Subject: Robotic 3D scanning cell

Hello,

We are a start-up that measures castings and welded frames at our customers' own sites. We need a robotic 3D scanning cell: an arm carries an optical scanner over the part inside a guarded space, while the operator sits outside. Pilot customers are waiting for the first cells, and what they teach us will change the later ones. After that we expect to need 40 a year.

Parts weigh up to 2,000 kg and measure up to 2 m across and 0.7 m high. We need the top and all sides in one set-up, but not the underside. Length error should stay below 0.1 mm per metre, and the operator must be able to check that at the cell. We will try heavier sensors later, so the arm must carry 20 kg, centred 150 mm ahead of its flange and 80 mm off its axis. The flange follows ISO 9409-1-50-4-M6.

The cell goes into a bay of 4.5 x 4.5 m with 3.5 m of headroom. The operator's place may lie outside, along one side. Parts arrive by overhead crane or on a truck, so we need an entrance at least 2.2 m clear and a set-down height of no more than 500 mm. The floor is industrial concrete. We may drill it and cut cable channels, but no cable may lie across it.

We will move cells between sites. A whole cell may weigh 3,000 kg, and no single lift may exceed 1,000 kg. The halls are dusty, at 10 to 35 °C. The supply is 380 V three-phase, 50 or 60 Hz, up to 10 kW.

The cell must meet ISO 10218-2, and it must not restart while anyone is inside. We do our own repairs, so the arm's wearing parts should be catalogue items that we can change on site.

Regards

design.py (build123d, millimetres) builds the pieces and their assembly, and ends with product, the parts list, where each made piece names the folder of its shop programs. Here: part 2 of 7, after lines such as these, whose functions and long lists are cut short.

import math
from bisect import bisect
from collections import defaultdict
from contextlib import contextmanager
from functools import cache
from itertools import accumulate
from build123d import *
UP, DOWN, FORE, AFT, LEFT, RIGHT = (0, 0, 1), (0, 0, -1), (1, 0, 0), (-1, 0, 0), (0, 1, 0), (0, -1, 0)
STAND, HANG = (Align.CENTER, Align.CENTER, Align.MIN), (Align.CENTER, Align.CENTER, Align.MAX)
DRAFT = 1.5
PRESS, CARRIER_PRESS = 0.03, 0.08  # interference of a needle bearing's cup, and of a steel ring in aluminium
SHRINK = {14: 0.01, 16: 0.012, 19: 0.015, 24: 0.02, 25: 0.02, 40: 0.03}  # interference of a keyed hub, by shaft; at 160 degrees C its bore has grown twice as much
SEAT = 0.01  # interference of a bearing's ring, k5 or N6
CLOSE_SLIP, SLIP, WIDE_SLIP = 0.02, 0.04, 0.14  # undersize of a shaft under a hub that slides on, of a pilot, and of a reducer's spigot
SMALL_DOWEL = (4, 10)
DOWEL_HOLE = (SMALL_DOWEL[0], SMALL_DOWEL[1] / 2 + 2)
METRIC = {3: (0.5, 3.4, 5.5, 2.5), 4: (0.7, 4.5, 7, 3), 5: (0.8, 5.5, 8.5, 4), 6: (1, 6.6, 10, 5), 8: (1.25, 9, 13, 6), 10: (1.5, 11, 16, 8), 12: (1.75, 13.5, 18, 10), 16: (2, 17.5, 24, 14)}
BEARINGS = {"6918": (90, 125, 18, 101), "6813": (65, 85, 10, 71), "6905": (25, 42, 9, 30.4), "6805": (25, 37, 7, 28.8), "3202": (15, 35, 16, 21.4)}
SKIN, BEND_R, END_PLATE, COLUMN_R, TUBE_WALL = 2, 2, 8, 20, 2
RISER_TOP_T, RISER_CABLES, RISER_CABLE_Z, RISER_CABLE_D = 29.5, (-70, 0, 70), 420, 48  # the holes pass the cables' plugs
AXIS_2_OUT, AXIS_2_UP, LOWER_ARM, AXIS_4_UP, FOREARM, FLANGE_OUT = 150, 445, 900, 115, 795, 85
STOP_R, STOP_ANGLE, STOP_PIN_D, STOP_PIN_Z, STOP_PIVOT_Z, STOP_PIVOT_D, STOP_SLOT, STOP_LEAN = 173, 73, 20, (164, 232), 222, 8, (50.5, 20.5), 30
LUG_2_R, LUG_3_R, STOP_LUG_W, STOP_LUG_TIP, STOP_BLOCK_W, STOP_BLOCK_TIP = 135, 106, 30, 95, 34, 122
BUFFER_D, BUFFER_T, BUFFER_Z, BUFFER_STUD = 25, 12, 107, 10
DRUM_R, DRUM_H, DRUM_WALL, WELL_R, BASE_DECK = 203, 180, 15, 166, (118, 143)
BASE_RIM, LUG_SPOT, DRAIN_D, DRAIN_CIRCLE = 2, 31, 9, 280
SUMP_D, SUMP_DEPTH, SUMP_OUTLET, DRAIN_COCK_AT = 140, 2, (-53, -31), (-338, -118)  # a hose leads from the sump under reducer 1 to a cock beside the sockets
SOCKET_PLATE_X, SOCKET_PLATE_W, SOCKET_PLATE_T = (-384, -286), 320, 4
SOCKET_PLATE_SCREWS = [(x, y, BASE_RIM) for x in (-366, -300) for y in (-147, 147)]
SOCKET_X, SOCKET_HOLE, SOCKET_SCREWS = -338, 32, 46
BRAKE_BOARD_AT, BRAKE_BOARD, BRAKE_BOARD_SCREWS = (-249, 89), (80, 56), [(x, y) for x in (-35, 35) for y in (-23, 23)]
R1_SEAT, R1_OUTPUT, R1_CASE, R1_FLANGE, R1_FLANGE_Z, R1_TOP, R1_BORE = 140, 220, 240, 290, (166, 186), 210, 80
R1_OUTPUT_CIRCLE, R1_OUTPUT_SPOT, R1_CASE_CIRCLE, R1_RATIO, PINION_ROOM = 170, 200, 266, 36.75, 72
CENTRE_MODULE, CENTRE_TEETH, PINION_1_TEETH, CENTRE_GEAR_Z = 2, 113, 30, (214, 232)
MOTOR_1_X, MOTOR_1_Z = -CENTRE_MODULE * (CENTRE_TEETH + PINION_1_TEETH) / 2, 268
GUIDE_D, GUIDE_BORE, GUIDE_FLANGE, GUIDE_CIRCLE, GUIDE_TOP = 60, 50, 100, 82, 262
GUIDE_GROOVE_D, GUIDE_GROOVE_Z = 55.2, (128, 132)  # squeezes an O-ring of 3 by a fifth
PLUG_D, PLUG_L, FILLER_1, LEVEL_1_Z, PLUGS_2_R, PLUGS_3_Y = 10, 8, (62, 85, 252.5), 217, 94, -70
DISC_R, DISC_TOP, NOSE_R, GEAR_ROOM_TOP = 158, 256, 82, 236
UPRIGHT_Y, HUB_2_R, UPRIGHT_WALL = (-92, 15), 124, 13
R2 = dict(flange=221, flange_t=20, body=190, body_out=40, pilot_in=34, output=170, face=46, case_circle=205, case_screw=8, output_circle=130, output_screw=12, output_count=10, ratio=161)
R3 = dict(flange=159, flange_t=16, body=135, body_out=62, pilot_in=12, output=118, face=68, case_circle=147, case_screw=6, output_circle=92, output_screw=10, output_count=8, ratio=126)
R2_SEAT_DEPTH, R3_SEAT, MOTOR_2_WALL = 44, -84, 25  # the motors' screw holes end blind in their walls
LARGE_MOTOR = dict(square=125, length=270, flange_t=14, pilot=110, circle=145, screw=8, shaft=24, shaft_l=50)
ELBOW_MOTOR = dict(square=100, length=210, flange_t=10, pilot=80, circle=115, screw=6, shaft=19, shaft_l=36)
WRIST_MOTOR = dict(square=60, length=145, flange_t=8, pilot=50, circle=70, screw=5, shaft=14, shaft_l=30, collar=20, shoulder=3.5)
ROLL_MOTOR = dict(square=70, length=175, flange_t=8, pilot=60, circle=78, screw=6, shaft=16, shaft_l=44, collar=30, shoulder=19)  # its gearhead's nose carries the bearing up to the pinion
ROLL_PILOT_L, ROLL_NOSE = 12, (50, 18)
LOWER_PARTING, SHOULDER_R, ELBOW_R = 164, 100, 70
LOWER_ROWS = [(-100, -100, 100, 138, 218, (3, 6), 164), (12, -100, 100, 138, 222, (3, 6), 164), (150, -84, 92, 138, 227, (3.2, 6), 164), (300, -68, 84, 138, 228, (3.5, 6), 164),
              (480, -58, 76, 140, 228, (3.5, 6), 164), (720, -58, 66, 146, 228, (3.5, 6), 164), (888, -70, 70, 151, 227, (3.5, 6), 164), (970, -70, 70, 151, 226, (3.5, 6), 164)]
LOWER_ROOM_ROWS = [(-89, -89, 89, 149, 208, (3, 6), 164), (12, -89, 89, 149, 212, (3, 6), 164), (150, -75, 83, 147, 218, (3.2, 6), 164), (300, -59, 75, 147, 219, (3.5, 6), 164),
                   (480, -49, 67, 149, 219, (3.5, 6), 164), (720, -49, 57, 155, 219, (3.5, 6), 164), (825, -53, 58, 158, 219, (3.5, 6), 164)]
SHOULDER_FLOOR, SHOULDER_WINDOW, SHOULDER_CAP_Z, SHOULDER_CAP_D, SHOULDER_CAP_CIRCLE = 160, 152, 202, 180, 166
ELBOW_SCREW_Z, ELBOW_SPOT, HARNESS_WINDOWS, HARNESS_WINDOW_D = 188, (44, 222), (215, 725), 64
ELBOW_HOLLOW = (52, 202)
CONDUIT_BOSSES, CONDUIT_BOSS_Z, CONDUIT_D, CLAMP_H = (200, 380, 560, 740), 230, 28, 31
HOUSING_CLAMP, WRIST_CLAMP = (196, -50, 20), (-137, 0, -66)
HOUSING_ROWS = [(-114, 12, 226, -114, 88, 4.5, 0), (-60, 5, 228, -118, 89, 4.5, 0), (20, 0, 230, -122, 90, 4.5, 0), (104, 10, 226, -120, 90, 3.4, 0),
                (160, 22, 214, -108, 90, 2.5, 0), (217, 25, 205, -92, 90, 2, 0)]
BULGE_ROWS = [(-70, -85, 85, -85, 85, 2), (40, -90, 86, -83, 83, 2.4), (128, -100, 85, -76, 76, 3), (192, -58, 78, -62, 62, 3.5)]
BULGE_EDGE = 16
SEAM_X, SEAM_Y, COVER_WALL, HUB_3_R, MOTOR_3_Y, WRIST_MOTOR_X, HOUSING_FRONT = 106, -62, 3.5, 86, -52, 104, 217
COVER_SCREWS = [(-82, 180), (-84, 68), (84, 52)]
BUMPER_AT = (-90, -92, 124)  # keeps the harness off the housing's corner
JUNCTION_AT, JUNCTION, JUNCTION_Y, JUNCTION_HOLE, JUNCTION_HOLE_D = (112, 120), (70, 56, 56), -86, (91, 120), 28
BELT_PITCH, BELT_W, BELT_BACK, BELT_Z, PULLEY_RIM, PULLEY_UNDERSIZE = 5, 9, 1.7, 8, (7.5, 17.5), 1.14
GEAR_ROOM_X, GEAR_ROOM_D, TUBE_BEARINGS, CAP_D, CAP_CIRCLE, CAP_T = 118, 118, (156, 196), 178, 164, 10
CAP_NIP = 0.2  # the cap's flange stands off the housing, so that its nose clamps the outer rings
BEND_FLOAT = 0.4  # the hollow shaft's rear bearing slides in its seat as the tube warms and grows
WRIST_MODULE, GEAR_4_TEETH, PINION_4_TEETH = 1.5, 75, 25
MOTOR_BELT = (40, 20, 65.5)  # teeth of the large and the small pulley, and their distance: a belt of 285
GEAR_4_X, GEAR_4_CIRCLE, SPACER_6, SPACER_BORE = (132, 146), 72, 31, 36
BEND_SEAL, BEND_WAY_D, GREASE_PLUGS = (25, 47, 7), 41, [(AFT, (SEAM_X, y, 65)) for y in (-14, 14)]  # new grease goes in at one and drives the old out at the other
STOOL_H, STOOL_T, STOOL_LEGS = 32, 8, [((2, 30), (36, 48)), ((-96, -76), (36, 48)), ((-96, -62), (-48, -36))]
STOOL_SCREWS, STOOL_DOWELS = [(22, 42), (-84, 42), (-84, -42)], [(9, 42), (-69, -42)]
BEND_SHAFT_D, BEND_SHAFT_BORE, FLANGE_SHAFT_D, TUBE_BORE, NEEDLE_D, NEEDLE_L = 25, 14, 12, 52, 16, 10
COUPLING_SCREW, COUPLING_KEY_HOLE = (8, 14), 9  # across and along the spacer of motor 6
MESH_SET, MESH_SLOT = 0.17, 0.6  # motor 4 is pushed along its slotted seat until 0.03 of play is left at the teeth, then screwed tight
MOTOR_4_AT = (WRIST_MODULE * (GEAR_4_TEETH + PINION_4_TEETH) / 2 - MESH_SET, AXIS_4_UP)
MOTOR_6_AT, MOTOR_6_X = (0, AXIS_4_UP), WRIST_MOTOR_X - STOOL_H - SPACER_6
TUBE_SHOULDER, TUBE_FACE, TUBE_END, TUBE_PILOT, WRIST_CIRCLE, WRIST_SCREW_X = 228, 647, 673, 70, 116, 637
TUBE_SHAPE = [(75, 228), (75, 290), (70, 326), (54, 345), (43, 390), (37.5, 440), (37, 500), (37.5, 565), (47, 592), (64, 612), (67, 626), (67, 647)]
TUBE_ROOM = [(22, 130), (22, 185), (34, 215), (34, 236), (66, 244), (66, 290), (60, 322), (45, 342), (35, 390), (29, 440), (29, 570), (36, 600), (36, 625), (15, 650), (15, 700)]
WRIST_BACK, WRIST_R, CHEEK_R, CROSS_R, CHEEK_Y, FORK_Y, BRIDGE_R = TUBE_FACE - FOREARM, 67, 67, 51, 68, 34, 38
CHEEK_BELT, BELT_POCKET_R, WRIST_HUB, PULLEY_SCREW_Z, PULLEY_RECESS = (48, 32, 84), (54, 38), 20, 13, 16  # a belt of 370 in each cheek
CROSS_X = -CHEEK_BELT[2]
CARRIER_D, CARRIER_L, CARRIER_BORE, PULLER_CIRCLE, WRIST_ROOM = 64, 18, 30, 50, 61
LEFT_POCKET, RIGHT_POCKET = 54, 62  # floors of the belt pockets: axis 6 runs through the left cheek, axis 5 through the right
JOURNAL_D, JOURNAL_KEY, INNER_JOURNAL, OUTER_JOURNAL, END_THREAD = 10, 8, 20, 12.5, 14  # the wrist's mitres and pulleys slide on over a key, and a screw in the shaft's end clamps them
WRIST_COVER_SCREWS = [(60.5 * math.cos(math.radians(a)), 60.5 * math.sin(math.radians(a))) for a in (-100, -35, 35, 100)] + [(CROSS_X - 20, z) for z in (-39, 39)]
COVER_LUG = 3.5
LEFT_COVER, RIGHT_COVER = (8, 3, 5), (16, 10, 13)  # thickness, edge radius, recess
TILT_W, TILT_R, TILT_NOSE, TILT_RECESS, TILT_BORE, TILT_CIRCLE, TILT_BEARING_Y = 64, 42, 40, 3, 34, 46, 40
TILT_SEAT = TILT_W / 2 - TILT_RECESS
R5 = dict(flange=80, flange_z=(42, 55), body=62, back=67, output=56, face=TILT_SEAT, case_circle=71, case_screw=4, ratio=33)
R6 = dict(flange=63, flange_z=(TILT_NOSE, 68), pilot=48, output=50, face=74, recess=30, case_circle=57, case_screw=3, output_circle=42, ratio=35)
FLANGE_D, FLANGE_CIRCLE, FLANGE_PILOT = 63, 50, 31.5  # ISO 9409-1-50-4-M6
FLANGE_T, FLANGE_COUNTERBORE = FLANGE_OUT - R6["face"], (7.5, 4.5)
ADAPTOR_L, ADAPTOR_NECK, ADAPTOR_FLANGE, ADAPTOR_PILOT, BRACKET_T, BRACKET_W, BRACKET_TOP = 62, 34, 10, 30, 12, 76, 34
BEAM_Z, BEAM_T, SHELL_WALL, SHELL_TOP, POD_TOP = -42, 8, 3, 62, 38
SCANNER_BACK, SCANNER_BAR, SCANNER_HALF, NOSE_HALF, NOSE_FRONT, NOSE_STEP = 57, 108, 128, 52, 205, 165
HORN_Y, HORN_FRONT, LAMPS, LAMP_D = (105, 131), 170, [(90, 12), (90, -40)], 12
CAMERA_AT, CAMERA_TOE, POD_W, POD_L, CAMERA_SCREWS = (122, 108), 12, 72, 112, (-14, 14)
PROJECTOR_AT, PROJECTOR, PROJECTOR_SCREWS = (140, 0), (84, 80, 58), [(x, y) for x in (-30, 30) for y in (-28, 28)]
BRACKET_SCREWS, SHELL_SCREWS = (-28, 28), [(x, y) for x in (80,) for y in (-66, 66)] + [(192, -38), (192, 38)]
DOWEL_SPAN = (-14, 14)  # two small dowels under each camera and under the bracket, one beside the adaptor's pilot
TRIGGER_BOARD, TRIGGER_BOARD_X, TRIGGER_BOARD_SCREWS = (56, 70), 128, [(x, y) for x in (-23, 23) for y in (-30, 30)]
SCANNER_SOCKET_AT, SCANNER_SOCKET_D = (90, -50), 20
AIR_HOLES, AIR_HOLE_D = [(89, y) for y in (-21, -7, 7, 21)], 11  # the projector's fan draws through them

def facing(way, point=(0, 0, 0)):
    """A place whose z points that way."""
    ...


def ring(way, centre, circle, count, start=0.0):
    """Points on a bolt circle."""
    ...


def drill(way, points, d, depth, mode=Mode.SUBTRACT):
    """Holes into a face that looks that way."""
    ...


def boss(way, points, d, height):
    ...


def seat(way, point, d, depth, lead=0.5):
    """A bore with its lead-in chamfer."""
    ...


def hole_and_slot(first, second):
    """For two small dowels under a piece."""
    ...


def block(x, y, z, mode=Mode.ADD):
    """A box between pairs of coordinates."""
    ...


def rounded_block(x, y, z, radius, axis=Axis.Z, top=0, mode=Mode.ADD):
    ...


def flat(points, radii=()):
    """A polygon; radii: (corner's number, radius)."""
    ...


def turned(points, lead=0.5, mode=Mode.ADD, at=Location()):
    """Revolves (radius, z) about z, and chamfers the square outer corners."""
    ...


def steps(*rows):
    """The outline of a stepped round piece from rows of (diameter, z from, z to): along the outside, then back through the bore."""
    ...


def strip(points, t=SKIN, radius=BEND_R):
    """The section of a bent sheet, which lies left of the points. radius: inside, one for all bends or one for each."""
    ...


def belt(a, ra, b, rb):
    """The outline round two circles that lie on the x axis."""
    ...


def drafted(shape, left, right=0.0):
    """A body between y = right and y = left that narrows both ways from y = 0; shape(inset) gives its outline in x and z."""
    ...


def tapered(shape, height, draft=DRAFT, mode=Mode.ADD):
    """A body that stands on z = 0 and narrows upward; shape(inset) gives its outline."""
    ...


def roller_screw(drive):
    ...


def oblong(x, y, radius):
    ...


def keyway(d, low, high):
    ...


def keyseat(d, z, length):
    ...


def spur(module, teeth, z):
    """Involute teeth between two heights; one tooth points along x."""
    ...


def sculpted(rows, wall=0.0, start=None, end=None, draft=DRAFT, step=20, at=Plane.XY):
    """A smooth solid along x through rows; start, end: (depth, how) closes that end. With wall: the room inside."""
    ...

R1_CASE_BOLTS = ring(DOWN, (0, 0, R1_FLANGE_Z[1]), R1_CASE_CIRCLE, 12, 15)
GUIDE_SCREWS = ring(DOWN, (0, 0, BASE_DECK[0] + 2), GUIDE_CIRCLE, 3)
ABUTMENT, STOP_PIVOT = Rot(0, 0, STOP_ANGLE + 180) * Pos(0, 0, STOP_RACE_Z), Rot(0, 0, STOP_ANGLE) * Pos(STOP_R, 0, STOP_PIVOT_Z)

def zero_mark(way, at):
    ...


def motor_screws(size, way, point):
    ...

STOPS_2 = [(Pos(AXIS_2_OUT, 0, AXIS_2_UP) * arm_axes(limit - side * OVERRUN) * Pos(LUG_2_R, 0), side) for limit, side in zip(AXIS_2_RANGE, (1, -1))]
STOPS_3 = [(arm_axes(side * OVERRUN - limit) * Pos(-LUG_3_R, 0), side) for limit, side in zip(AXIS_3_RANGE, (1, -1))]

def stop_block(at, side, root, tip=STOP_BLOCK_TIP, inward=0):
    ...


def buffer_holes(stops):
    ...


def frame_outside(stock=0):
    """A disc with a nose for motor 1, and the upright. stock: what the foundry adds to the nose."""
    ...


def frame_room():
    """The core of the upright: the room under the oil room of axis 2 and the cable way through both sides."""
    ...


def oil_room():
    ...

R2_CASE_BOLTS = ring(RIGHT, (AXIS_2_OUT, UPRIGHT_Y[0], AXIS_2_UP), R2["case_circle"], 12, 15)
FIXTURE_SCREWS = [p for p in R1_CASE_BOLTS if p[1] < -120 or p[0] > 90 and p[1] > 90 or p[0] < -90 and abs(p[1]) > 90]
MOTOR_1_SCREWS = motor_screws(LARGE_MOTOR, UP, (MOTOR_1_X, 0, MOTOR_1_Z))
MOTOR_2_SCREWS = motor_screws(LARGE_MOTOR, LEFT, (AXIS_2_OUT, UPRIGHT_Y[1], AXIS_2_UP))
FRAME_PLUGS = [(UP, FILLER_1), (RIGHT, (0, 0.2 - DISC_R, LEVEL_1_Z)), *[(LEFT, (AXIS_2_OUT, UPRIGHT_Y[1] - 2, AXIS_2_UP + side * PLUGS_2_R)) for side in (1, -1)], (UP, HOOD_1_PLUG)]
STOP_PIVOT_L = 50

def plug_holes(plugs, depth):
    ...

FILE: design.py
def make_frame():
    with BuildPart() as frame:
        add(frame_outside())
        add(frame_room(), mode=Mode.SUBTRACT)
        add(oil_room(), mode=Mode.SUBTRACT)
        seat(DOWN, (0, 0, R1_FLANGE_Z[1]), R1_CASE, GEAR_ROOM_TOP - R1_FLANGE_Z[1], 1)
        seat(DOWN, (0, 0, GEAR_ROOM_TOP), GUIDE_D + 20, 8)  # lip seal
        drill(DOWN, [(0, 0, GEAR_ROOM_TOP)], GUIDE_D + 4, 30)
        drill(DOWN, R1_CASE_BOLTS, 10, 20)
        drill(DOWN, FIXTURE_SCREWS, 8.5, DISC_TOP - R1_FLANGE_Z[1])  # drilled through for the mill's fixture
        seat(UP, (MOTOR_1_X, 0, MOTOR_1_Z), LARGE_MOTOR["pilot"], 6)
        drill(UP, [(MOTOR_1_X, 0, MOTOR_1_Z)], PINION_ROOM, MOTOR_1_Z - R1_TOP - 1)
        drill(UP, MOTOR_1_SCREWS, 8, 18)
        seat(RIGHT, (AXIS_2_OUT, UPRIGHT_Y[0], AXIS_2_UP), R2["body"], R2_SEAT_DEPTH, 1)
        drill(RIGHT, R2_CASE_BOLTS, 8, 21)
        seat(LEFT, (AXIS_2_OUT, UPRIGHT_Y[1], AXIS_2_UP), LARGE_MOTOR["pilot"], 16)
        drill(LEFT, MOTOR_2_SCREWS, 8, 17)
        plug_holes(FRAME_PLUGS[:2], 40)
        plug_holes(FRAME_PLUGS[2:], MOTOR_2_WALL + 7)
        with BuildSketch(STOP_PIVOT):
            SlotOverall(*STOP_SLOT, rotation=90)
        extrude(amount=STOP_SLOT[0], both=True, mode=Mode.SUBTRACT)
        with Locations(STOP_PIVOT):
            drill(FORE, [(STOP_PIVOT_L, 0, 0)], STOP_PIVOT_D, 1.5 * STOP_PIVOT_L + 4)
        buffer_holes(STOPS_2)
        with Locations(Rot(0, 0, STOP_ANGLE)):
            zero_mark(AFT, (-DISC_R, 0, R1_FLANGE_Z[1] + 8))
        zero_mark(UP, (AXIS_2_OUT, UPRIGHT_Y[0] + 12, AXIS_2_UP + HUB_2_R - 2))
    return frame.part


SHOULDER_FACE, ELBOW_FACE = R2["face"] - UPRIGHT_Y[0], R3["face"] - R3_SEAT
SHOULDER_BOLTS = ring(UP, (0, 0, SHOULDER_FLOOR), R2["output_circle"], R2["output_count"])
ELBOW_BOLTS = ring(UP, (LOWER_ARM, 0, ELBOW_SCREW_Z), R3["output_circle"], R3["output_count"], 22.5)
SHOULDER_CAP_SCREWS = ring(UP, (0, 0, SHOULDER_CAP_Z), SHOULDER_CAP_CIRCLE, 4, 45)
STOP_LUGS = ((LUG_2_R, 145), (LOWER_ARM - LUG_3_R, 155))  # along the arm, and where each is rooted


@cache
def lower_arm_outside():
    with BuildPart() as arm:
        add(sculpted(LOWER_ROWS, start=(SHOULDER_R, "z"), end=(ELBOW_R, "z")))
        with Locations((0, 0, SHOULDER_FACE - 3)):
            Cone(R2["output"] / 2 + 6, R2["output"] / 2 + 8, 22, align=STAND)
        with Locations((LOWER_ARM, 0, ELBOW_FACE - 3)):
            Cone(R3["output"] / 2 + 5, R3["output"] / 2 + 6, 13, align=STAND)
        with Locations(*[(x, 6, CONDUIT_BOSS_Z) for x in CONDUIT_BOSSES]):
            Cone(17, 15, 9, align=HANG)
        for x, root in STOP_LUGS:
            half = STOP_LUG_W / 2 + (root - BUFFER_Z) * math.tan(math.radians(DRAFT))
            with Locations(facing(DOWN, (x, 0, root))):
                tapered(oblong((-half, half), (-half, half), 4), root - STOP_LUG_TIP)
    return arm.part


@cache
def lower_arm_room():
    """The core, with its prints in the shoulder's window and the two harness windows."""
    with BuildPart() as room:
        add(sculpted(LOWER_ROOM_ROWS, start=(89, "z"), end=(24, "dome")))
        turned([(0, 130), (100, 130), (94, SHOULDER_FLOOR + 2), (0, SHOULDER_FLOOR + 2)], 0, Mode.SUBTRACT)
        turned([(0, SHOULDER_CAP_Z - 14), (97, SHOULDER_CAP_Z - 14), (100, 240), (0, 240)], 0, Mode.SUBTRACT)
        with Locations(*[(x, 6, 208) for x in CONDUIT_BOSSES]):
            Cone(12, 15, 20, align=STAND, mode=Mode.SUBTRACT)
        with Locations((0, 0, SHOULDER_CAP_Z - 20)):
            Cone(SHOULDER_WINDOW / 2 - 2, SHOULDER_WINDOW / 2 - 4, 75, align=STAND)
        with Locations(*[(x, 6, LOWER_PARTING + 6) for x in HARNESS_WINDOWS]):
            Cone(HARNESS_WINDOW_D / 2 - 1, HARNESS_WINDOW_D / 2 + 1, 66, align=HANG)
    return room.part


def elbow_hollow():
    d, top = ELBOW_HOLLOW
    with BuildPart() as hollow:
        turned([(0, ELBOW_FACE - 40), (d / 2 - 2, ELBOW_FACE - 40), (d / 2, LOWER_PARTING), (d / 2 - 2, top - 5), (d / 2 - 7, top), (0, top)], 0, at=Pos(LOWER_ARM, 0, 0))
    return hollow.part


def make_lower_arm():
    with BuildPart() as arm:
        add(lower_arm_outside())
        add(lower_arm_room(), mode=Mode.SUBTRACT)
        add(elbow_hollow(), mode=Mode.SUBTRACT)
        drill(UP, [(0, 0, 240)], SHOULDER_CAP_D, 240 - SHOULDER_CAP_Z)
        drill(UP, [(0, 0, 240)], SHOULDER_WINDOW, 240 - SHOULDER_FLOOR)
        drill(UP, SHOULDER_BOLTS, METRIC[12][1], 30)
        drill(UP, SHOULDER_CAP_SCREWS, 4, 11)
        drill(UP, [(x, 6, CONDUIT_BOSS_Z) for x in CONDUIT_BOSSES], 8, 24)
        drill(UP, [(x, y, 240) for x, y, _ in ELBOW_BOLTS], 20, 240 - ELBOW_SCREW_Z)
        drill(UP, ELBOW_BOLTS, METRIC[10][1], 42)
        drill(UP, [(LOWER_ARM, 0, 240)], ELBOW_SPOT[0], 240 - ELBOW_SPOT[1])
        seat(DOWN, (0, 0, SHOULDER_FACE - 3), R2["output"], 3)
        seat(DOWN, (LOWER_ARM, 0, ELBOW_FACE - 3), R3["output"], 3)
        for x, _ in STOP_LUGS:
            zero_mark(DOWN, (x, 0, STOP_LUG_TIP))
    return arm.part


def make_shoulder_cap():
    r = SHOULDER_CAP_D / 2 - 0.5
    with BuildPart() as cap:
        with BuildSketch(Plane.XZ):
            with BuildLine():
                Polyline((0, 21), (0, 18))
                Spline((0, 18), (50, 16), (r - 14, 8), tangents=((1, 0), (2, -1)))
                Polyline((r - 14, 8), (r - 14, 0), (r, 0), (r, 3))
                Spline((r, 3), (r - 14, 13), (50, 19), (0, 21), tangents=((-1, 2), (-1, 0)))
            make_face()
        revolve(axis=Axis.Z)
        drill(UP, [(x, y, 25) for x, y, _ in SHOULDER_CAP_SCREWS], 8.5, 21)
        drill(UP, [(x, y, 5) for x, y, _ in SHOULDER_CAP_SCREWS], METRIC[4][1], 5)
    return cap.part


@cache
def housing_skin(wall=0.0):
    return sculpted(HOUSING_ROWS, wall, start=(32, "dome"), step=9, at=Plane.XZ)


@cache
def bulge_skin(wall=0.0):
    rows = [*BULGE_ROWS[:-1], (BULGE_ROWS[-1][0] - wall, *BULGE_ROWS[-1][1:])]
    with BuildPart() as bulge:
        add(sculpted(rows, wall, draft=0, at=Plane((0, 0, 0), x_dir=LEFT, z_dir=UP)))
        fillet(bulge.faces().sort_by(Axis.Y)[-1].edges(), BULGE_EDGE - wall)
    return bulge.part


def wrist_motor_pad():
    half, wide, top = STOOL_LEGS[0][1][1] + 1, ROLL_MOTOR["square"] / 2 + 1, AXIS_4_UP - STOOL_LEGS[1][0][0] + 1
    corners = [(-half, AXIS_4_UP - wide), (MOTOR_4_AT[0] + wide, AXIS_4_UP - wide), (MOTOR_4_AT[0] + wide, AXIS_4_UP + wide), (half, AXIS_4_UP + wide), (half, top), (-half, top)]
    return flat(corners, [(k, r) for k, r in enumerate((7, 20, 20, 8, 4, 4))])


def housing_casting(stock=0):
    """The barrel of axis 4 and the cheek that carries reducer 3. stock: what the foundry adds to the motor pads."""
    with BuildPart() as housing:
        add(housing_skin())
        block((-200, SEAM_X), (SEAM_Y, 200), (-200, 300), Mode.SUBTRACT)
        with Locations(facing(RIGHT, (0, SEAM_Y, 0))):
            Cone(HUB_3_R, HUB_3_R - 1, SEAM_Y - R3_SEAT + stock, align=STAND)
        boss(LEFT, [(0, SEAM_Y, 0)], 136, MOTOR_3_Y - SEAM_Y + stock)
        extrude(facing(FORE, (WRIST_MOTOR_X - stock, 0, 0)) * wrist_motor_pad(), amount=SEAM_X - WRIST_MOTOR_X + stock, dir=FORE)
        add(drafted(oblong((HOUSING_CLAMP[0] - 14, HOUSING_CLAMP[0] + 14), (HOUSING_CLAMP[2], HOUSING_CLAMP[2] + 32), 4), 11, HOUSING_CLAMP[1] - 11))
        for stop in STOPS_3:
            stop_block(*stop, -SEAM_Y)
            stop_block(*stop, -SEAM_Y, -R3_SEAT - 2, HUB_3_R / 4)
        with Locations(facing(RIGHT, (BUMPER_AT[0], SEAM_Y, BUMPER_AT[2]))):
            Cone(BUFFER_D / 2 + 1.5, BUFFER_D / 2 + 0.5, SEAM_Y - BUMPER_AT[1], align=STAND)
    return housing.part


R3_CASE_BOLTS = ring(RIGHT, (0, R3_SEAT, 0), R3["case_circle"], 12, 15)
MOTOR_3_SCREWS = motor_screws(ELBOW_MOTOR, LEFT, (0, MOTOR_3_Y, 0))
MOTOR_3_WALL = MOTOR_3_Y - R3_SEAT - R3["pilot_in"] - 1
ROLL_MOTOR_SCREWS = motor_screws(ROLL_MOTOR, AFT, (WRIST_MOTOR_X, *MOTOR_4_AT))
STOOL = facing(AFT, (WRIST_MOTOR_X, *MOTOR_6_AT)) * Rot(0, 0, 90)
ROLL_SEAT_DEPTH, ROLL_ROOM = ROLL_PILOT_L + 1, (ROLL_NOSE[0] + 2, GEAR_4_X[1] + 3 - WRIST_MOTOR_X)
CAP_SCREWS = ring(FORE, (HOUSING_FRONT, 0, AXIS_4_UP), CAP_CIRCLE, 6, 30)
JUNCTION_SCREWS = [(JUNCTION_AT[0] + 8, JUNCTION_Y, JUNCTION_AT[1] + z) for z in (-20, 20)]
COVER_SCREW_Y = SEAM_Y - 8
HOUSING_PLUGS = [(way, (way[0] * (HUB_3_R - 0.7), PLUGS_3_Y, way[2] * (HUB_3_R - 0.7))) for way in ((math.sin(a), 0, -math.cos(a)) for a in map(math.radians, (-30, 30)))]


def make_arm_housing():
    with BuildPart() as housing:
        add(housing_casting())
        seat(FORE, (HOUSING_FRONT, 0, AXIS_4_UP), BEARINGS["6918"][1], HOUSING_FRONT - TUBE_BEARINGS[0], 1)
        drill(FORE, [(HOUSING_FRONT, 0, AXIS_4_UP)], GEAR_ROOM_D, HOUSING_FRONT - GEAR_ROOM_X)
        drill(FORE, CAP_SCREWS, 5, 14)
        seat(AFT, (WRIST_MOTOR_X, *MOTOR_6_AT), *BEND_SEAL[1:])
        drill(AFT, [(WRIST_MOTOR_X, *MOTOR_6_AT)], BEND_WAY_D, GEAR_ROOM_X + 1 - WRIST_MOTOR_X)
        with BuildSketch(facing(AFT, (WRIST_MOTOR_X, *MOTOR_4_AT))):
            SlotCenterToCenter(MESH_SLOT, ROLL_MOTOR["pilot"])
        extrude(amount=-ROLL_SEAT_DEPTH, mode=Mode.SUBTRACT)
        drill(AFT, [(WRIST_MOTOR_X, *MOTOR_4_AT)], *ROLL_ROOM)
        with Locations(STOOL):
            drill(UP, [(*at, 0) for at in STOOL_SCREWS], 5, 12)
            drill(UP, [(*at, 0) for at in STOOL_DOWELS], *DOWEL_HOLE)
            drill(UP, [roller_screw(MOTOR_BELT)], 4, 11)
        plug_holes(GREASE_PLUGS, GEAR_ROOM_X + 1 - SEAM_X)
        drill(AFT, ROLL_MOTOR_SCREWS, 6, 15)
        drill(RIGHT, [(0, R3_SEAT - 10, 0)], 2 * HUB_3_R + 2, 10)
        seat(RIGHT, (0, R3_SEAT, 0), R3["body"], R3["pilot_in"] + 1)
        drill(RIGHT, R3_CASE_BOLTS, 6, 18)
        seat(LEFT, (0, MOTOR_3_Y, 0), ELBOW_MOTOR["pilot"], MOTOR_3_WALL + 1)
        drill(LEFT, MOTOR_3_SCREWS, 6, 14)  # blind, so the oil stays in
        with BuildSketch(facing(RIGHT, (JUNCTION_AT[0], JUNCTION_Y, JUNCTION_AT[1]))):
            RectangleRounded(JUNCTION[0] + 4, JUNCTION[2] + 4, 10)
        extrude(amount=10, mode=Mode.SUBTRACT)
        drill(RIGHT, [(JUNCTION_HOLE[0], JUNCTION_Y, JUNCTION_HOLE[1])], JUNCTION_HOLE_D, SEAM_Y - JUNCTION_Y)
        drill(RIGHT, JUNCTION_SCREWS, 5, 14)
        drill(DOWN, [HOUSING_CLAMP], 8, 17)
        drill(RIGHT, [BUMPER_AT], 8, BUFFER_STUD + 6)
        buffer_holes(STOPS_3)
        zero_mark(DOWN, (0, R3_SEAT + 8, 0.6 - HUB_3_R))
        plug_holes(HOUSING_PLUGS, HUB_3_R - ELBOW_MOTOR["pilot"] / 2)
        drill(RIGHT, [(x, -100, z) for x, z in COVER_SCREWS], 11, 100 + COVER_SCREW_Y)
        drill(RIGHT, [(x, COVER_SCREW_Y, z) for x, z in COVER_SCREWS], METRIC[5][1], SEAM_Y - COVER_SCREW_Y)
    return housing.part


def make_motor_cover():
    """One shell over the three wrist motors and the elbow motor; it goes on from the left."""
    with BuildPart() as lugs:
        boss(LEFT, [(x, SEAM_Y, z) for x, z in COVER_SCREWS], 14, 12)
        for x, z in COVER_SCREWS:
            block((-120, x) if x < 0 else (x - 6, x + 6), (SEAM_Y, SEAM_Y + 12), (z - 6, z + 6) if x < 0 else (0, z))
        add(housing_skin(COVER_WALL / 2), mode=Mode.INTERSECT)
    with BuildPart() as cover:
        add(housing_skin())
        add(bulge_skin())
        add(housing_skin(COVER_WALL), mode=Mode.SUBTRACT)
        add(bulge_skin(COVER_WALL), mode=Mode.SUBTRACT)
        block((-200, SEAM_X - 0.5), (SEAM_Y, 250), (-200, 300), Mode.INTERSECT)
        add(lugs.part)
        drill(RIGHT, [(x, SEAM_Y, z) for x, z in COVER_SCREWS], 6, 10)  # heat-set inserts
        extrude(Pos(38, 48, 227.5) * Rot(0, 0, 140) * belt(0, 13, 48, 4), amount=5, dir=UP, mode=Mode.SUBTRACT)  # the scoop in the top
    return cover.part


WRIST_SCREWS = ring(DOWN, (0, 0, WRIST_SCREW_X), WRIST_CIRCLE, 8, 22.5)
GEAR_4_SCREWS = ring(DOWN, (0, 0, TUBE_BEARINGS[0]), GEAR_4_CIRCLE, 6)


def tube_outside(rear, front):
    """The tube's skin, between the two end outlines given."""
    with BuildPart() as tube:
        with BuildSketch(Plane.XZ):
            with BuildLine():
                Polyline(*rear, *TUBE_SHAPE[:2])
                Spline(*TUBE_SHAPE[1:-1], tangents=((0, 1), (0, 1)), tangent_scalars=(1, 1))
                Polyline(*TUBE_SHAPE[-2:], *front, rear[0])
            make_face()
        revolve(axis=Axis.Z)
    return tube.part


def tube_room():
    with BuildPart() as room:
        turned([(0, TUBE_ROOM[0][1]), *TUBE_ROOM, (0, TUBE_ROOM[-1][1])], 0)
    return room.part


TUBE_JOURNAL = [(44.5, TUBE_BEARINGS[0]), (45, TUBE_BEARINGS[0] + 0.5), (45, TUBE_BEARINGS[1] + 18), (49.5, TUBE_BEARINGS[1] + 18), (50, TUBE_BEARINGS[1] + 18.5), (50, TUBE_SHOULDER)]


POCKET_ACROSS, POCKET_FLOOR = WRIST_CIRCLE / 2 * math.sin(math.radians(22.5)), WRIST_CIRCLE / 2 * math.cos(math.radians(22.5)) - 7
POCKET_W, POCKET_L, POCKET_R = 18, 55, 3.5  # where the heads of the wrist's screws lie, two on each side


def make_tube():
    pilot = (TUBE_PILOT - SLIP) / 2
    with BuildPart() as tube:
        add(tube_outside([(0, TUBE_JOURNAL[0][1]), *TUBE_JOURNAL], [(pilot, TUBE_FACE), (pilot, TUBE_END - 0.5), (pilot - 0.5, TUBE_END), (0, TUBE_END)]))
        add(tube_room(), mode=Mode.SUBTRACT)
        seat(DOWN, (0, 0, TUBE_JOURNAL[0][1]), TUBE_BORE, 45)
        drill(DOWN, GEAR_4_SCREWS, 6, 17)
        seat(UP, (0, 0, TUBE_END), BEARINGS["6905"][1] - SEAT, BEARINGS["6905"][2])
        drill(UP, [(0, 0, TUBE_END)], 36, 34)
        for angle in (0, 90, 180, 270):
            with BuildSketch(Rot(0, 0, angle) * facing(FORE, (POCKET_FLOOR, 0, WRIST_SCREW_X - POCKET_L / 2))):
                with Locations((-POCKET_ACROSS, 0), (POCKET_ACROSS, 0)):
                    RectangleRounded(POCKET_W, POCKET_L, POCKET_R)
            extrude(amount=30, mode=Mode.SUBTRACT)
        drill(DOWN, WRIST_SCREWS, METRIC[6][1], TUBE_FACE - WRIST_SCREW_X)
        zero_mark(FORE, (TUBE_SHAPE[0][0], 0, TUBE_SHOULDER + 4))
    return tube.part


def cheek_outline(inset):
    return belt(CROSS_X, CROSS_R - inset, 0, CHEEK_R - inset)


def belt_pocket():
    return belt(CROSS_X, BELT_POCKET_R[1], 0, BELT_POCKET_R[0])


def wrist_outside(stock=0):
    with BuildPart() as wrist:
        add(drafted(cheek_outline, CHEEK_Y + stock, -CHEEK_Y - stock))
        turned([(0, WRIST_BACK - 2 * stock), (WRIST_R, WRIST_BACK - 2 * stock), (WRIST_R, WRIST_BACK + 22), (WRIST_R - 3, WRIST_BACK + 36), (46, CROSS_X + 8), (0, CROSS_X + 10)], 0, at=facing(FORE))
    return wrist.part


@cache
def fork_gap():
    """The core between the cheeks: the tilt housing swings in it to 120 degrees each way."""
    tip = CROSS_X + BRIDGE_R / math.sin(math.radians(60))
    back = tip - 95 / math.tan(math.radians(60))
    with BuildPart() as gap:
        extrude(Plane.XZ * flat([(tip, 0), (back, -95), (95, -95), (95, 95), (back, 95)], [(0, BRIDGE_R)]), amount=FORK_Y, both=True)
    return gap.part


R5_CASE_SCREWS = ring(RIGHT, (0, -R5["flange_z"][0], 0), R5["case_circle"], 12, 15)
R5_CLEAR = R5["output"] + 4


def make_wrist_housing():
    with BuildPart() as wrist:
        add(wrist_outside())
        add(fork_gap(), mode=Mode.SUBTRACT)
        for way, side, floor in ((LEFT, 1, LEFT_POCKET), (RIGHT, -1, RIGHT_POCKET)):
            extrude(Pos(0, side * floor, 0) * Plane.XZ.location * belt_pocket(), amount=20, dir=way, mode=Mode.SUBTRACT)
            seat(way, (CROSS_X, side * floor, 0), CARRIER_D, CARRIER_L)
            drill(way, [(x, side * CHEEK_Y, z) for x, z in WRIST_COVER_SCREWS], 4, 11)
            with Locations(facing(way, (0, side * floor, 0))):
                drill(UP, [roller_screw(CHEEK_BELT)], 4, 11)
        drill(LEFT, [(CROSS_X, LEFT_POCKET, 0)], WRIST_ROOM, LEFT_POCKET + RIGHT_POCKET)
        seat(LEFT, (0, LEFT_POCKET, 0), BEARINGS["6813"][1] - SEAT, LEFT_POCKET - TILT_BEARING_Y)
        drill(LEFT, [(0, LEFT_POCKET, 0)], 80, LEFT_POCKET - FORK_Y)
        seat(RIGHT, (0, -RIGHT_POCKET, 0), R5["flange"], RIGHT_POCKET - R5["flange_z"][0])
        drill(RIGHT, [(0, -RIGHT_POCKET, 0)], R5_CLEAR, RIGHT_POCKET - FORK_Y)
        drill(RIGHT, R5_CASE_SCREWS, R5["case_screw"], R5["flange_z"][0] - FORK_Y)
        seat(AFT, (WRIST_BACK, 0, 0), TUBE_PILOT, TUBE_END - TUBE_FACE + 1)
        drill(AFT, [(WRIST_BACK, 0, 0)], WRIST_ROOM, CROSS_X - WRIST_BACK - 4)
        drill(AFT, ring(AFT, (WRIST_BACK, 0, 0), WRIST_CIRCLE, 8, 22.5), 6, 14)
        drill(UP, [WRIST_CLAMP], 20, 10)
        drill(DOWN, [WRIST_CLAMP], 8, 17)
        zero_mark(UP, (0, -FORK_Y - 5, CHEEK_R - 1))
    return wrist.part


def wrist_cover(thick, edge, recess):
    with BuildPart() as cover:
        extrude(cheek_outline(2), amount=thick, dir=UP)
        fillet(cover.edges().group_by(Axis.Z)[-1], edge)
        extrude(belt_pocket(), amount=recess, dir=UP, mode=Mode.SUBTRACT)
        with BuildSketch(Plane.XY.offset(COVER_LUG)):
            for x, z in WRIST_COVER_SCREWS:
                with Locations(Pos(x, z) * Rot(0, 0, math.degrees(math.atan2(z, x - CROSS_X * (x < CROSS_X)))) * Pos(6, 0)):
                    SlotCenterToCenter(12, 8)
        extrude(amount=thick, mode=Mode.SUBTRACT)
        drill(UP, [(x, z, thick) for x, z in WRIST_COVER_SCREWS], METRIC[4][1], thick)
    return cover.part


def make_left_wrist_cover():
    return wrist_cover(*LEFT_COVER)


def make_right_wrist_cover():
    return wrist_cover(*RIGHT_COVER)


TILT_SCREWS = [(x, y, z) for x, y, z in ring(LEFT, (0, TILT_SEAT, 0), TILT_CIRCLE, 12, 15) if -20 < x < 10]
R6_CASE_SCREWS = ring(FORE, (TILT_NOSE, 0, 0), R6["case_circle"], 12, 15)


def tilt_outline():
    with BuildSketch() as sketch:
        Circle(TILT_R)
        with Locations((TILT_NOSE, 0)):
            Rectangle(3 * TILT_R, 3 * TILT_R, align=(Align.MAX, Align.CENTER), mode=Mode.INTERSECT)
        Rectangle(TILT_NOSE, TILT_W, align=(Align.MIN, Align.CENTER))
        fillet(sketch.vertices().filter_by_position(Axis.X, 10, TILT_NOSE - 5), 14)
    return sketch.face()


def make_tilt_housing():
    """It is clamped between the output of reducer 5 and the trunnion, and carries reducer 6."""
    with BuildPart() as housing:
        extrude(Plane.XZ * tilt_outline(), amount=TILT_W / 2, both=True)
        for way, side in ((LEFT, 1), (RIGHT, -1)):
            seat(way, (0, side * TILT_W / 2, 0), R5["output"], TILT_RECESS)
        drill(LEFT, [(0, TILT_SEAT, 0)], TILT_BORE, TILT_SEAT + TILT_BORE / 2 + 1)
        drill(LEFT, TILT_SCREWS, METRIC[6][1], 2 * TILT_SEAT)
        seat(FORE, (TILT_NOSE, 0, 0), R6["pilot"], TILT_RECESS + 0.5)
        drill(FORE, [(TILT_NOSE, 0, 0)], TILT_BORE - 0.5, TILT_NOSE - 2)
        drill(FORE, R6_CASE_SCREWS, R6["case_screw"], 10)
        zero_mark(UP, (0, 5 - TILT_W / 2, TILT_R))
        zero_mark(LEFT, (TILT_NOSE - 6, TILT_W / 2, 0))
    return housing.part


# The arm's turned pieces; z is their axis, counted as in the link that carries them

def make_guide_tube():
    top, rim = BASE_DECK[0] + 2, (GUIDE_D - SLIP) / 2
    with BuildPart() as tube:
        turned(steps((GUIDE_FLANGE, top - 6, top), (GUIDE_D - SLIP, top, GUIDE_TOP), (GUIDE_BORE, GUIDE_TOP, top - 6)), 1)
        low, high = GUIDE_GROOVE_Z
        turned([(rim + 1, low - 1.5), (rim - 0.5, low), (GUIDE_GROOVE_D / 2, low), (GUIDE_GROOVE_D / 2, high), (rim - 0.5, high), (rim + 1, high + 1.5)], 0, Mode.SUBTRACT)
        drill(DOWN, [(x, y, top - 6) for x, y, _ in GUIDE_SCREWS], METRIC[5][1], 6)
    return tube.part


def pinion(module, teeth, z, hub_d, hub_z, shaft):
    """A keyed gear with its hub."""
    low, high = min(*z, *hub_z), max(*z, *hub_z)
    with BuildPart() as gear:
        spur(module, teeth, z)
        boss(UP, [(0, 0, hub_z[0])], hub_d, hub_z[1] - hub_z[0])
        seat(UP, (0, 0, high), shaft, high - low)
        seat(DOWN, (0, 0, low), shaft, 1)
        keyway(shaft, low, high)
    return gear.part


PINION_1_Z = (MOTOR_1_Z - CENTRE_GEAR_Z[1] - 1, MOTOR_1_Z - CENTRE_GEAR_Z[0] + 1)
PINION_4_Z = (GEAR_4_X[0] - WRIST_MOTOR_X - 1, GEAR_4_X[1] - WRIST_MOTOR_X + 1)
BEND_HUB_TIGHT = SHRINK[BEND_SHAFT_D] - SEAT  # what the hubs on the hollow shaft are bored under size

def make_base_pinion():
    return pinion(CENTRE_MODULE, PINION_1_TEETH, PINION_1_Z, 42, (12, PINION_1_Z[0]), LARGE_MOTOR["shaft"])


def make_roll_pinion():
    return pinion(WRIST_MODULE, PINION_4_TEETH, PINION_4_Z, 28, (ROLL_MOTOR["shoulder"], PINION_4_Z[0]), ROLL_MOTOR["shaft"])


def make_roll_gear():
    """It is screwed tight to the tube's end and shuts in the two bearings."""
    with BuildPart() as gear:
        spur(WRIST_MODULE, GEAR_4_TEETH, GEAR_4_X)
        turned(steps((98, GEAR_4_X[1] - 0.5, TUBE_BEARINGS[0]), (TUBE_BORE - SLIP, TUBE_BEARINGS[0], TUBE_BEARINGS[0] + 5), (0, TUBE_BEARINGS[0] + 5, GEAR_4_X[1] - 0.5)))
        seat(DOWN, (0, 0, GEAR_4_X[0]), BEARINGS["6805"][1], BEARINGS["6805"][2] + BEND_FLOAT)  # H6, a sliding fit for bearing 6805
        drill(DOWN, [(0, 0, GEAR_4_X[0])], 33, 40)
        drill(DOWN, [(x, y, GEAR_4_X[0]) for x, y, _ in GEAR_4_SCREWS], 11, 6.5)
        drill(DOWN, [(x, y, GEAR_4_X[0]) for x, y, _ in GEAR_4_SCREWS], METRIC[6][1], 30)
    return gear.part


def make_bearing_spacer():
    """It stands between the outer rings, and its length takes out their play."""
    with BuildPart() as spacer:
        turned(steps((125 - 0.1, TUBE_BEARINGS[0] + 18, TUBE_BEARINGS[1]), (115, TUBE_BEARINGS[1], TUBE_BEARINGS[0] + 18)))
    return spacer.part


def make_bearing_cap():
    nose, under, front = TUBE_BEARINGS[1] + 18, HOUSING_FRONT + CAP_NIP, HOUSING_FRONT + CAP_T
    with BuildPart() as cap:
        turned(steps((125 - WIDE_SLIP, nose, under), (CAP_D, under, front), (120, front, front - 8), (114, front - 8, nose)))
        points = ring(UP, (0, 0, front), CAP_CIRCLE, 6, 30)
        drill(UP, points, 9.5, 5)
        drill(UP, points, METRIC[5][1], CAP_T)
        zero_mark(FORE, (CAP_D / 2, 0, HOUSING_FRONT + CAP_T / 2))
    return cap.part


def make_motor_stool():
    """It stands on three legs, so a hand reaches the belt from every side; a key reaches the tension roller through its plate."""
    under, pilot = STOOL_H - STOOL_T, WRIST_MOTOR["pilot"]
    (_, low), (_, right) = STOOL_LEGS[0]
    (top, shoulder), (left, _) = STOOL_LEGS[2]
    side = -WRIST_MOTOR["square"] / 2 - 2
    with BuildPart() as stool:
        corners = [(top, left), (shoulder, left), (shoulder, side), (low, side), (low, right), (top, right)]
        extrude(Pos(0, 0, under) * flat(corners, [(k, 9 if k == 2 else 3) for k in range(6)]), amount=STOOL_T)
        for x, y in STOOL_LEGS:
            rounded_block(x, y, (0, under), 3)
        for x in (0, -MOTOR_BELT[2]):
            seat(UP, (x, 0, STOOL_H), pilot, STOOL_T)
            drill(UP, motor_screws(WRIST_MOTOR, UP, (x, 0, STOOL_H)), WRIST_MOTOR["screw"], STOOL_T)
        drill(UP, [(*roller_screw(MOTOR_BELT)[:2], STOOL_H)], 6.5, STOOL_T)
        drill(UP, [(*at, STOOL_H) for at in STOOL_SCREWS], METRIC[5][1], STOOL_H)
        hole_and_slot(*[(*at, 0) for at in STOOL_DOWELS])
    return stool.part


def make_motor_spacer():
    """The cross hole takes the key for the coupling's clamp screw."""
    with BuildPart() as spacer:
        with BuildSketch():
            RectangleRounded(WRIST_MOTOR["square"], WRIST_MOTOR["square"], 4)
        extrude(amount=SPACER_6)
        turned(steps((WRIST_MOTOR["pilot"] - SLIP, -1, 3), (0, 3, -1)), at=Pos(0, 0, SPACER_6))
        seat(DOWN, (0, 0, 0), WRIST_MOTOR["pilot"], 4)
        drill(DOWN, [(0, 0, 0)], SPACER_BORE, SPACER_6 + 3)
        drill(DOWN, motor_screws(WRIST_MOTOR, DOWN, (0, 0, 0)), METRIC[5][1], SPACER_6)
        drill(RIGHT, [(COUPLING_SCREW[0], -WRIST_MOTOR["square"] / 2, COUPLING_SCREW[1])], COUPLING_KEY_HOLE, 20)
    return spacer.part


CROSS_AT = FOREARM + CROSS_X  # from axis 3
DRIVE_MITRE_HUB = 22
COUPLING_X = tuple(MOTOR_6_X + x for x in (6, 31, 44))  # its rear end, where its two bores meet, its front end
BEND_SHAFT, FLANGE_SHAFT = (WRIST_MOTOR_X - PULLEY_RIM[1], CROSS_AT - DRIVE_MITRE_HUB - 2), (COUPLING_X[1] + 1, CROSS_AT - 11.5)
BEND_SHAFT_SHOULDERS, FLANGE_SHAFT_SHOULDERS = (GEAR_4_X[0] + BEARINGS["6805"][2], TUBE_END - BEARINGS["6905"][2]), (FLANGE_SHAFT[0] + 12, CROSS_AT - DRIVE_MITRE_HUB)
BEND_SHAFT_KEYS, FLANGE_SHAFT_KEYS = (BEND_SHAFT[0] + 8, BEND_SHAFT[1] - 7), (FLANGE_SHAFT[0] + 6, FLANGE_SHAFT[1] - 5.5)
JOURNAL = JOURNAL_D - CLOSE_SLIP


def make_bend_shaft():
    """The hollow shaft of axis 5."""
    rear, front = BEND_SHAFT
    with BuildPart() as shaft:
        turned(steps((BEND_SHAFT_D + SEAT, rear, BEND_SHAFT_SHOULDERS[0]), (28, *BEND_SHAFT_SHOULDERS), (BEND_SHAFT_D + SEAT, BEND_SHAFT_SHOULDERS[1], front),
                     (NEEDLE_D, front, front - NEEDLE_L), (BEND_SHAFT_BORE, front - NEEDLE_L, rear)))
        for z in BEND_SHAFT_KEYS:
            keyseat(BEND_SHAFT_D, z, 10)
    return shaft.part


def make_flange_shaft():
    """The inner shaft of axis 6. Motor 6 carries and locates its rear end; its front end runs, and slides when warm, in a needle bearing."""
    rear, front = FLANGE_SHAFT
    with BuildPart() as shaft:
        turned(steps((JOURNAL, rear, FLANGE_SHAFT_SHOULDERS[0]), (FLANGE_SHAFT_D, *FLANGE_SHAFT_SHOULDERS), (JOURNAL, FLANGE_SHAFT_SHOULDERS[1], front), (0, front, rear)))
        for z in FLANGE_SHAFT_KEYS:
            keyseat(JOURNAL_D, z, JOURNAL_KEY)
        drill(UP, [(0, 0, front)], 4, END_THREAD)
    return shaft.part


CROSS_BEARING_W = BEARINGS["3202"][2]
CROSS_SHAFT = (-INNER_JOURNAL, CARRIER_L + OUTER_JOURNAL)  # from its bearing's inner face
CROSS_KEYS = (-INNER_JOURNAL / 2, CARRIER_L + 6.5)


def make_cross_shaft():
    """A mitre clamps the bearing against the collar, and a pulley sits on the collar's other side."""
    low, high = CROSS_SHAFT
    with BuildPart() as shaft:
        turned(steps((JOURNAL, low, 0.5), (BEARINGS["3202"][0] + SEAT, 0.5, CROSS_BEARING_W), (WRIST_HUB, CROSS_BEARING_W, CARRIER_L), (JOURNAL, CARRIER_L, high), (0, high, low)))
        for z in CROSS_KEYS:
            keyseat(JOURNAL_D, z, JOURNAL_KEY)
        drill(DOWN, [(0, 0, low)], 4, END_THREAD)
        drill(UP, [(0, 0, high)], 4, END_THREAD)
    return shaft.part


def make_bearing_carrier():
    """It is pressed in before its pulley goes on; two screws in its threads pull it out."""
    with BuildPart() as carrier:
        turned(steps((CARRIER_D + CARRIER_PRESS, 0, CARRIER_L), (CARRIER_BORE, CARRIER_L, CROSS_BEARING_W), (BEARINGS["3202"][1] - SEAT, CROSS_BEARING_W, 0)))
        drill(UP, ring(UP, (0, 0, CARRIER_L), PULLER_CIRCLE, 2, 90), 6, 14)
    return carrier.part


def make_trunnion():
    """The left pivot of the tilt housing; the drive of axis 6 passes through it."""
    shoulder = LEFT_POCKET - CARRIER_L + CROSS_BEARING_W
    with BuildPart() as trunnion:
        turned(steps((R5["output"] - SLIP, TILT_SEAT, TILT_W / 2 + 0.5), (BEARINGS["6813"][0] + SEAT, TILT_W / 2 + 0.5, LEFT_POCKET), (CARRIER_BORE, LEFT_POCKET, shoulder), (BEARINGS["3202"][1] - SEAT, shoulder, TILT_SEAT)))
        drill(UP, [(x, z, LEFT_POCKET) for x, _, z in TILT_SCREWS], METRIC[6][1], LEFT_POCKET - TILT_SEAT)
    return trunnion.part


TOOL_SCREWS, TOOL_DOWEL = ring(UP, (0, 0, 0), FLANGE_CIRCLE, 4, 45), (0, FLANGE_CIRCLE / 2)
R6_OUTPUT_SCREWS = ring(UP, (0, 0, R6["face"]), R6["output_circle"], 8, 22.5)


def make_tool_flange():
    back = R6["face"]
    with BuildPart() as flange:
        turned(steps((R6["recess"] - CLOSE_SLIP, back - 2, back), (FLANGE_D, back, FLANGE_OUT), (0, FLANGE_OUT, back - 2)))
        seat(UP, (0, 0, FLANGE_OUT), FLANGE_PILOT, 6)
        drill(UP, [(x, y, FLANGE_OUT) for x, y, _ in TOOL_SCREWS] + [(*TOOL_DOWEL, FLANGE_OUT)], 6, FLANGE_T)
        drill(UP, [(x, y, FLANGE_OUT) for x, y, _ in R6_OUTPUT_SCREWS], *FLANGE_COUNTERBORE)
        drill(DOWN, R6_OUTPUT_SCREWS, METRIC[4][1], FLANGE_T)
        zero_mark(FORE, (FLANGE_D / 2, 0, back + FLANGE_T / 2))
    return flange.part


SOCKETS = [(SOCKET_X, y) for y in RISER_CABLES]


def make_socket_plate():
    with BuildPart() as plate:
        rounded_block(SOCKET_PLATE_X, (-SOCKET_PLATE_W / 2, SOCKET_PLATE_W / 2), (BASE_RIM - SOCKET_PLATE_T, BASE_RIM), 12)
        drill(UP, SOCKET_PLATE_SCREWS, METRIC[6][1], SOCKET_PLATE_T)
        drill(UP, [(*at, BASE_RIM) for at in SOCKETS], SOCKET_HOLE, SOCKET_PLATE_T)
        drill(UP, [p for at in SOCKETS for p in ring(UP, (*at, BASE_RIM), SOCKET_SCREWS, 4, 45)], 4, SOCKET_PLATE_T)
        drill(UP, [(*DRAIN_COCK_AT, BASE_RIM)], PLUG_D, SOCKET_PLATE_T)
    return plate.part


def circuit_board(size, screws):
    with BuildPart() as board:
        with BuildSketch():
            Rectangle(*size)
            with Locations(*screws):
                Circle(1.6, mode=Mode.SUBTRACT)
        extrude(amount=1.6)
    return board.part


def make_brake_board():
    return circuit_board(BRAKE_BOARD, BRAKE_BOARD_SCREWS)


# Scanner: x from the tool flange

CAMERAS = [Pos(CAMERA_AT[0], side * CAMERA_AT[1], 0) * Rot(0, 0, -side * CAMERA_TOE) for side in (1, -1)]
ADAPTOR_SCREWS = ring(UP, (0, 0, 0), FLANGE_CIRCLE, 4)
ADAPTOR_DOWEL = ring(UP, (0, 0, 0), FLANGE_CIRCLE, 1, 22.5)[0][:2]
BRACKET_DOWELS = [(ADAPTOR_L + BRACKET_T / 2, y, BEAM_Z + BEAM_T) for y in DOWEL_SPAN]
CAMERA_DOWELS = [tuple((camera * Pos(0, y, BEAM_Z + BEAM_T)).position) for camera in CAMERAS for y in DOWEL_SPAN]
BEAM_TOP = BEAM_Z + BEAM_T


def make_scanner_adaptor():
    """A spool between the tool flange and the bracket."""
    far = ADAPTOR_L - ADAPTOR_FLANGE
    with BuildPart() as adaptor:
        turned(steps((FLANGE_PILOT - SLIP, -4, 0), (FLANGE_D, 0, ADAPTOR_FLANGE), (ADAPTOR_NECK, ADAPTOR_FLANGE, far), (FLANGE_D, far, ADAPTOR_L), (ADAPTOR_PILOT - SLIP, ADAPTOR_L, ADAPTOR_L + 4), (20, ADAPTOR_L + 4, -4)))
        drill(UP, [(x, y, ADAPTOR_L) for x, y, _ in TOOL_SCREWS], 11, ADAPTOR_FLANGE)  # a screw and its driver pass here
        drill(DOWN, TOOL_SCREWS, METRIC[6][1], ADAPTOR_FLANGE)
        drill(DOWN, [(*TOOL_DOWEL, 0)], 6, 7)
        drill(UP, [(x, y, ADAPTOR_L) for x, y, _ in ADAPTOR_SCREWS], 6, ADAPTOR_FLANGE)
        drill(UP, [(*ADAPTOR_DOWEL, ADAPTOR_L)], *DOWEL_HOLE)
    return adaptor.part


def make_scanner_bracket():
    front = ADAPTOR_L + BRACKET_T
    with BuildPart() as bracket:
        extrude(facing(FORE, (ADAPTOR_L, 0, 0)) * flat([(-BRACKET_W / 2, BEAM_TOP), (BRACKET_W / 2, BEAM_TOP), (BRACKET_W / 2, BRACKET_TOP), (-BRACKET_W / 2, BRACKET_TOP)], [(2, 14), (3, 14)]), amount=BRACKET_T, dir=FORE)
        seat(AFT, (ADAPTOR_L, 0, 0), ADAPTOR_PILOT, BRACKET_T)
        drill(FORE, [(front, y, z) for y, z, _ in ADAPTOR_SCREWS], METRIC[6][1], BRACKET_T)
        drill(DOWN, [(ADAPTOR_L + BRACKET_T / 2, y, BEAM_TOP) for y in BRACKET_SCREWS], 6, 16)
        drill(AFT, [(ADAPTOR_L, *ADAPTOR_DOWEL)], *DOWEL_HOLE)
        hole_and_slot(*BRACKET_DOWELS)
    return bracket.part


def scanner_bar(inset):
    back, front, half = SCANNER_BACK + inset, SCANNER_BAR - inset, SCANNER_HALF - inset
    with BuildSketch() as sketch:
        with BuildLine():
            Polyline((back + 22, half), (front, half), (front, -half), (back + 22, -half))
            ThreePointArc((back + 22, -half), (back, 0), (back + 22, half))
        make_face()
        fillet(sketch.vertices(), 13 - inset)
    return sketch.face()


def scanner_skin(inset, low):
    """A bowed bar with a horn at each end, the projector's box and two camera pods."""
    half = POD_W / 2 - inset
    with BuildPart() as bar:
        extrude(Pos(0, 0, low) * scanner_bar(inset), amount=SHELL_TOP - inset - low, dir=UP)
        fillet(bar.edges().group_by(Axis.Z)[-1], 9 - inset)
    with BuildPart() as pod:
        extrude(facing(FORE, (-34 + inset, 0, 0)) * flat([(-half, low), (half, low), (half, POD_TOP - inset), (-half, POD_TOP - inset)], [(2, half - 6), (3, half - 6)]), amount=POD_L - 2 * inset, dir=FORE)
        fillet([e for end in (0, -1) for e in pod.edges().group_by(Axis.X)[end] if e.center().Z > low + 1], 8 - inset)
    with BuildPart() as horn:
        side = flat([(SCANNER_BAR - 18, 0), (HORN_FRONT - inset, 0), (HORN_FRONT - inset, SHELL_TOP - 2 - inset), (SCANNER_BAR - 18, SHELL_TOP - 2 - inset)], [(2, 24 - inset)])
        extrude(Pos(0, HORN_Y[0] + inset, 0) * Plane.XZ.location * side, amount=HORN_Y[1] - HORN_Y[0] - 2 * inset, dir=LEFT)
        fillet([e for e in horn.edges() if e.center().Z > 1 and e.center().X > SCANNER_BAR and abs(e.tangent_at().Y) < 0.5], 10 - inset)
    with BuildPart() as skin:
        add(bar.part)
        rounded_block((SCANNER_BAR - 20, NOSE_STEP - inset), (inset - NOSE_HALF, NOSE_HALF - inset), (low, SHELL_TOP - 4 - inset), 10 - inset, top=6 - inset)
        rounded_block((NOSE_STEP - 30, NOSE_FRONT - inset), (inset + 3 - NOSE_HALF, NOSE_HALF - 3 - inset), (low, 32 - inset), 12 - inset, top=8 - inset)
        with Locations(*CAMERAS):
            add(pod.part)
        add(horn.part)
        add(mirror(horn.part, Plane.XZ, mode=Mode.PRIVATE))
    return skin.part


def make_scanner_shell():
    with BuildPart() as shell:
        add(scanner_skin(0, BEAM_TOP))
        add(scanner_skin(SHELL_WALL, BEAM_TOP - 1), mode=Mode.SUBTRACT)
        boss(UP, [(x, y, BEAM_TOP) for x, y in SHELL_SCREWS], 11, 12)
        for x, y in SHELL_SCREWS:
            block((x, x + 11.5) if x > NOSE_STEP else (x - 15.5, x), (y - 3, y + 3), (BEAM_TOP, BEAM_TOP + 12))
        drill(DOWN, [(x, y, BEAM_TOP) for x, y in SHELL_SCREWS], 5, 8)  # heat-set inserts
        with Locations(*[camera * facing(FORE, (POD_L - 34, 0, -4)) for camera in CAMERAS], facing(FORE, (NOSE_FRONT, 0, -4))):
            Cylinder(21, 2 * SHELL_WALL + 2, mode=Mode.SUBTRACT)
        rounded_block((SCANNER_BACK - 1, SCANNER_BACK + 9), (-BRACKET_W / 2 - 1, BRACKET_W / 2 + 1), (BEAM_TOP - 20, BRACKET_TOP + 1), 14, Axis.X, mode=Mode.SUBTRACT)
        drill(UP, [(*at, SHELL_TOP) for at in LAMPS], LAMP_D + 0.5, SHELL_WALL)
        for y in range(-32, 33, 8):  # vents over the projector
            block((NOSE_STEP - 4, NOSE_STEP + 1), (y - 2, y + 2), (36, 49), Mode.SUBTRACT)
    return shell.part


CAMERA_BOLTS = [tuple((camera * Pos(x, 0, BEAM_Z)).position) for camera in CAMERAS for x in CAMERA_SCREWS]
PROJECTOR_BOLTS = [(PROJECTOR_AT[0] + x, y, BEAM_Z) for x, y in PROJECTOR_SCREWS]


def make_optical_beam():
    """The floor of the scanner: it holds cameras and projector at their fixed distance."""
    with BuildPart() as beam:
        with BuildSketch(Plane.XY.offset(BEAM_Z)) as plan:
            add(scanner_bar(0))
            with Locations(((SCANNER_BAR - 20 + NOSE_FRONT) / 2, 0)):
                RectangleRounded(NOSE_FRONT - SCANNER_BAR + 20, 2 * NOSE_HALF, 12)
            with Locations(*[camera * Pos(POD_L / 2 - 34, 0) for camera in CAMERAS]):
                RectangleRounded(POD_L, POD_W, 4)
            fillet([v for v in plan.vertices() if plan.sketch.face().is_inside(v.center() + (-2, 0, 0)) and abs(v.X - SCANNER_BAR) < 0.01], 4.5)
        extrude(amount=BEAM_T)
        drill(DOWN, CAMERA_BOLTS + PROJECTOR_BOLTS + [(x, y, BEAM_Z) for x, y in SHELL_SCREWS], METRIC[4][1], BEAM_T)
        drill(DOWN, [(ADAPTOR_L + BRACKET_T / 2, y, BEAM_Z) for y in BRACKET_SCREWS], METRIC[6][1], BEAM_T)
        drill(DOWN, [(*SCANNER_SOCKET_AT, BEAM_Z)], SCANNER_SOCKET_D, BEAM_T)
        drill(UP, CAMERA_DOWELS + BRACKET_DOWELS, SMALL_DOWEL[0], BEAM_T)
        drill(DOWN, [(*at, BEAM_Z) for at in AIR_HOLES], AIR_HOLE_D, BEAM_T)
    return beam.part


def make_trigger_board():
    return circuit_board(TRIGGER_BOARD, TRIGGER_BOARD_SCREWS)


# Guard. A panel's x runs along the guard from its middle, y points into the cell

def plate(outline, t):
    extrude(outline, amount=t, dir=UP)


def bent(points, low, high, t=SKIN, radius=BEND_R):
    """An upright length of folded sheet."""
    extrude(Pos(0, 0, low) * strip(points, t, radius), amount=high - low, dir=UP)


def lengthwise(points, length, t=SKIN, radius=BEND_R):
    """A length of folded sheet along x; points are y and z."""
    extrude(Plane.YZ * strip(points, t, radius), amount=length / 2, both=True)
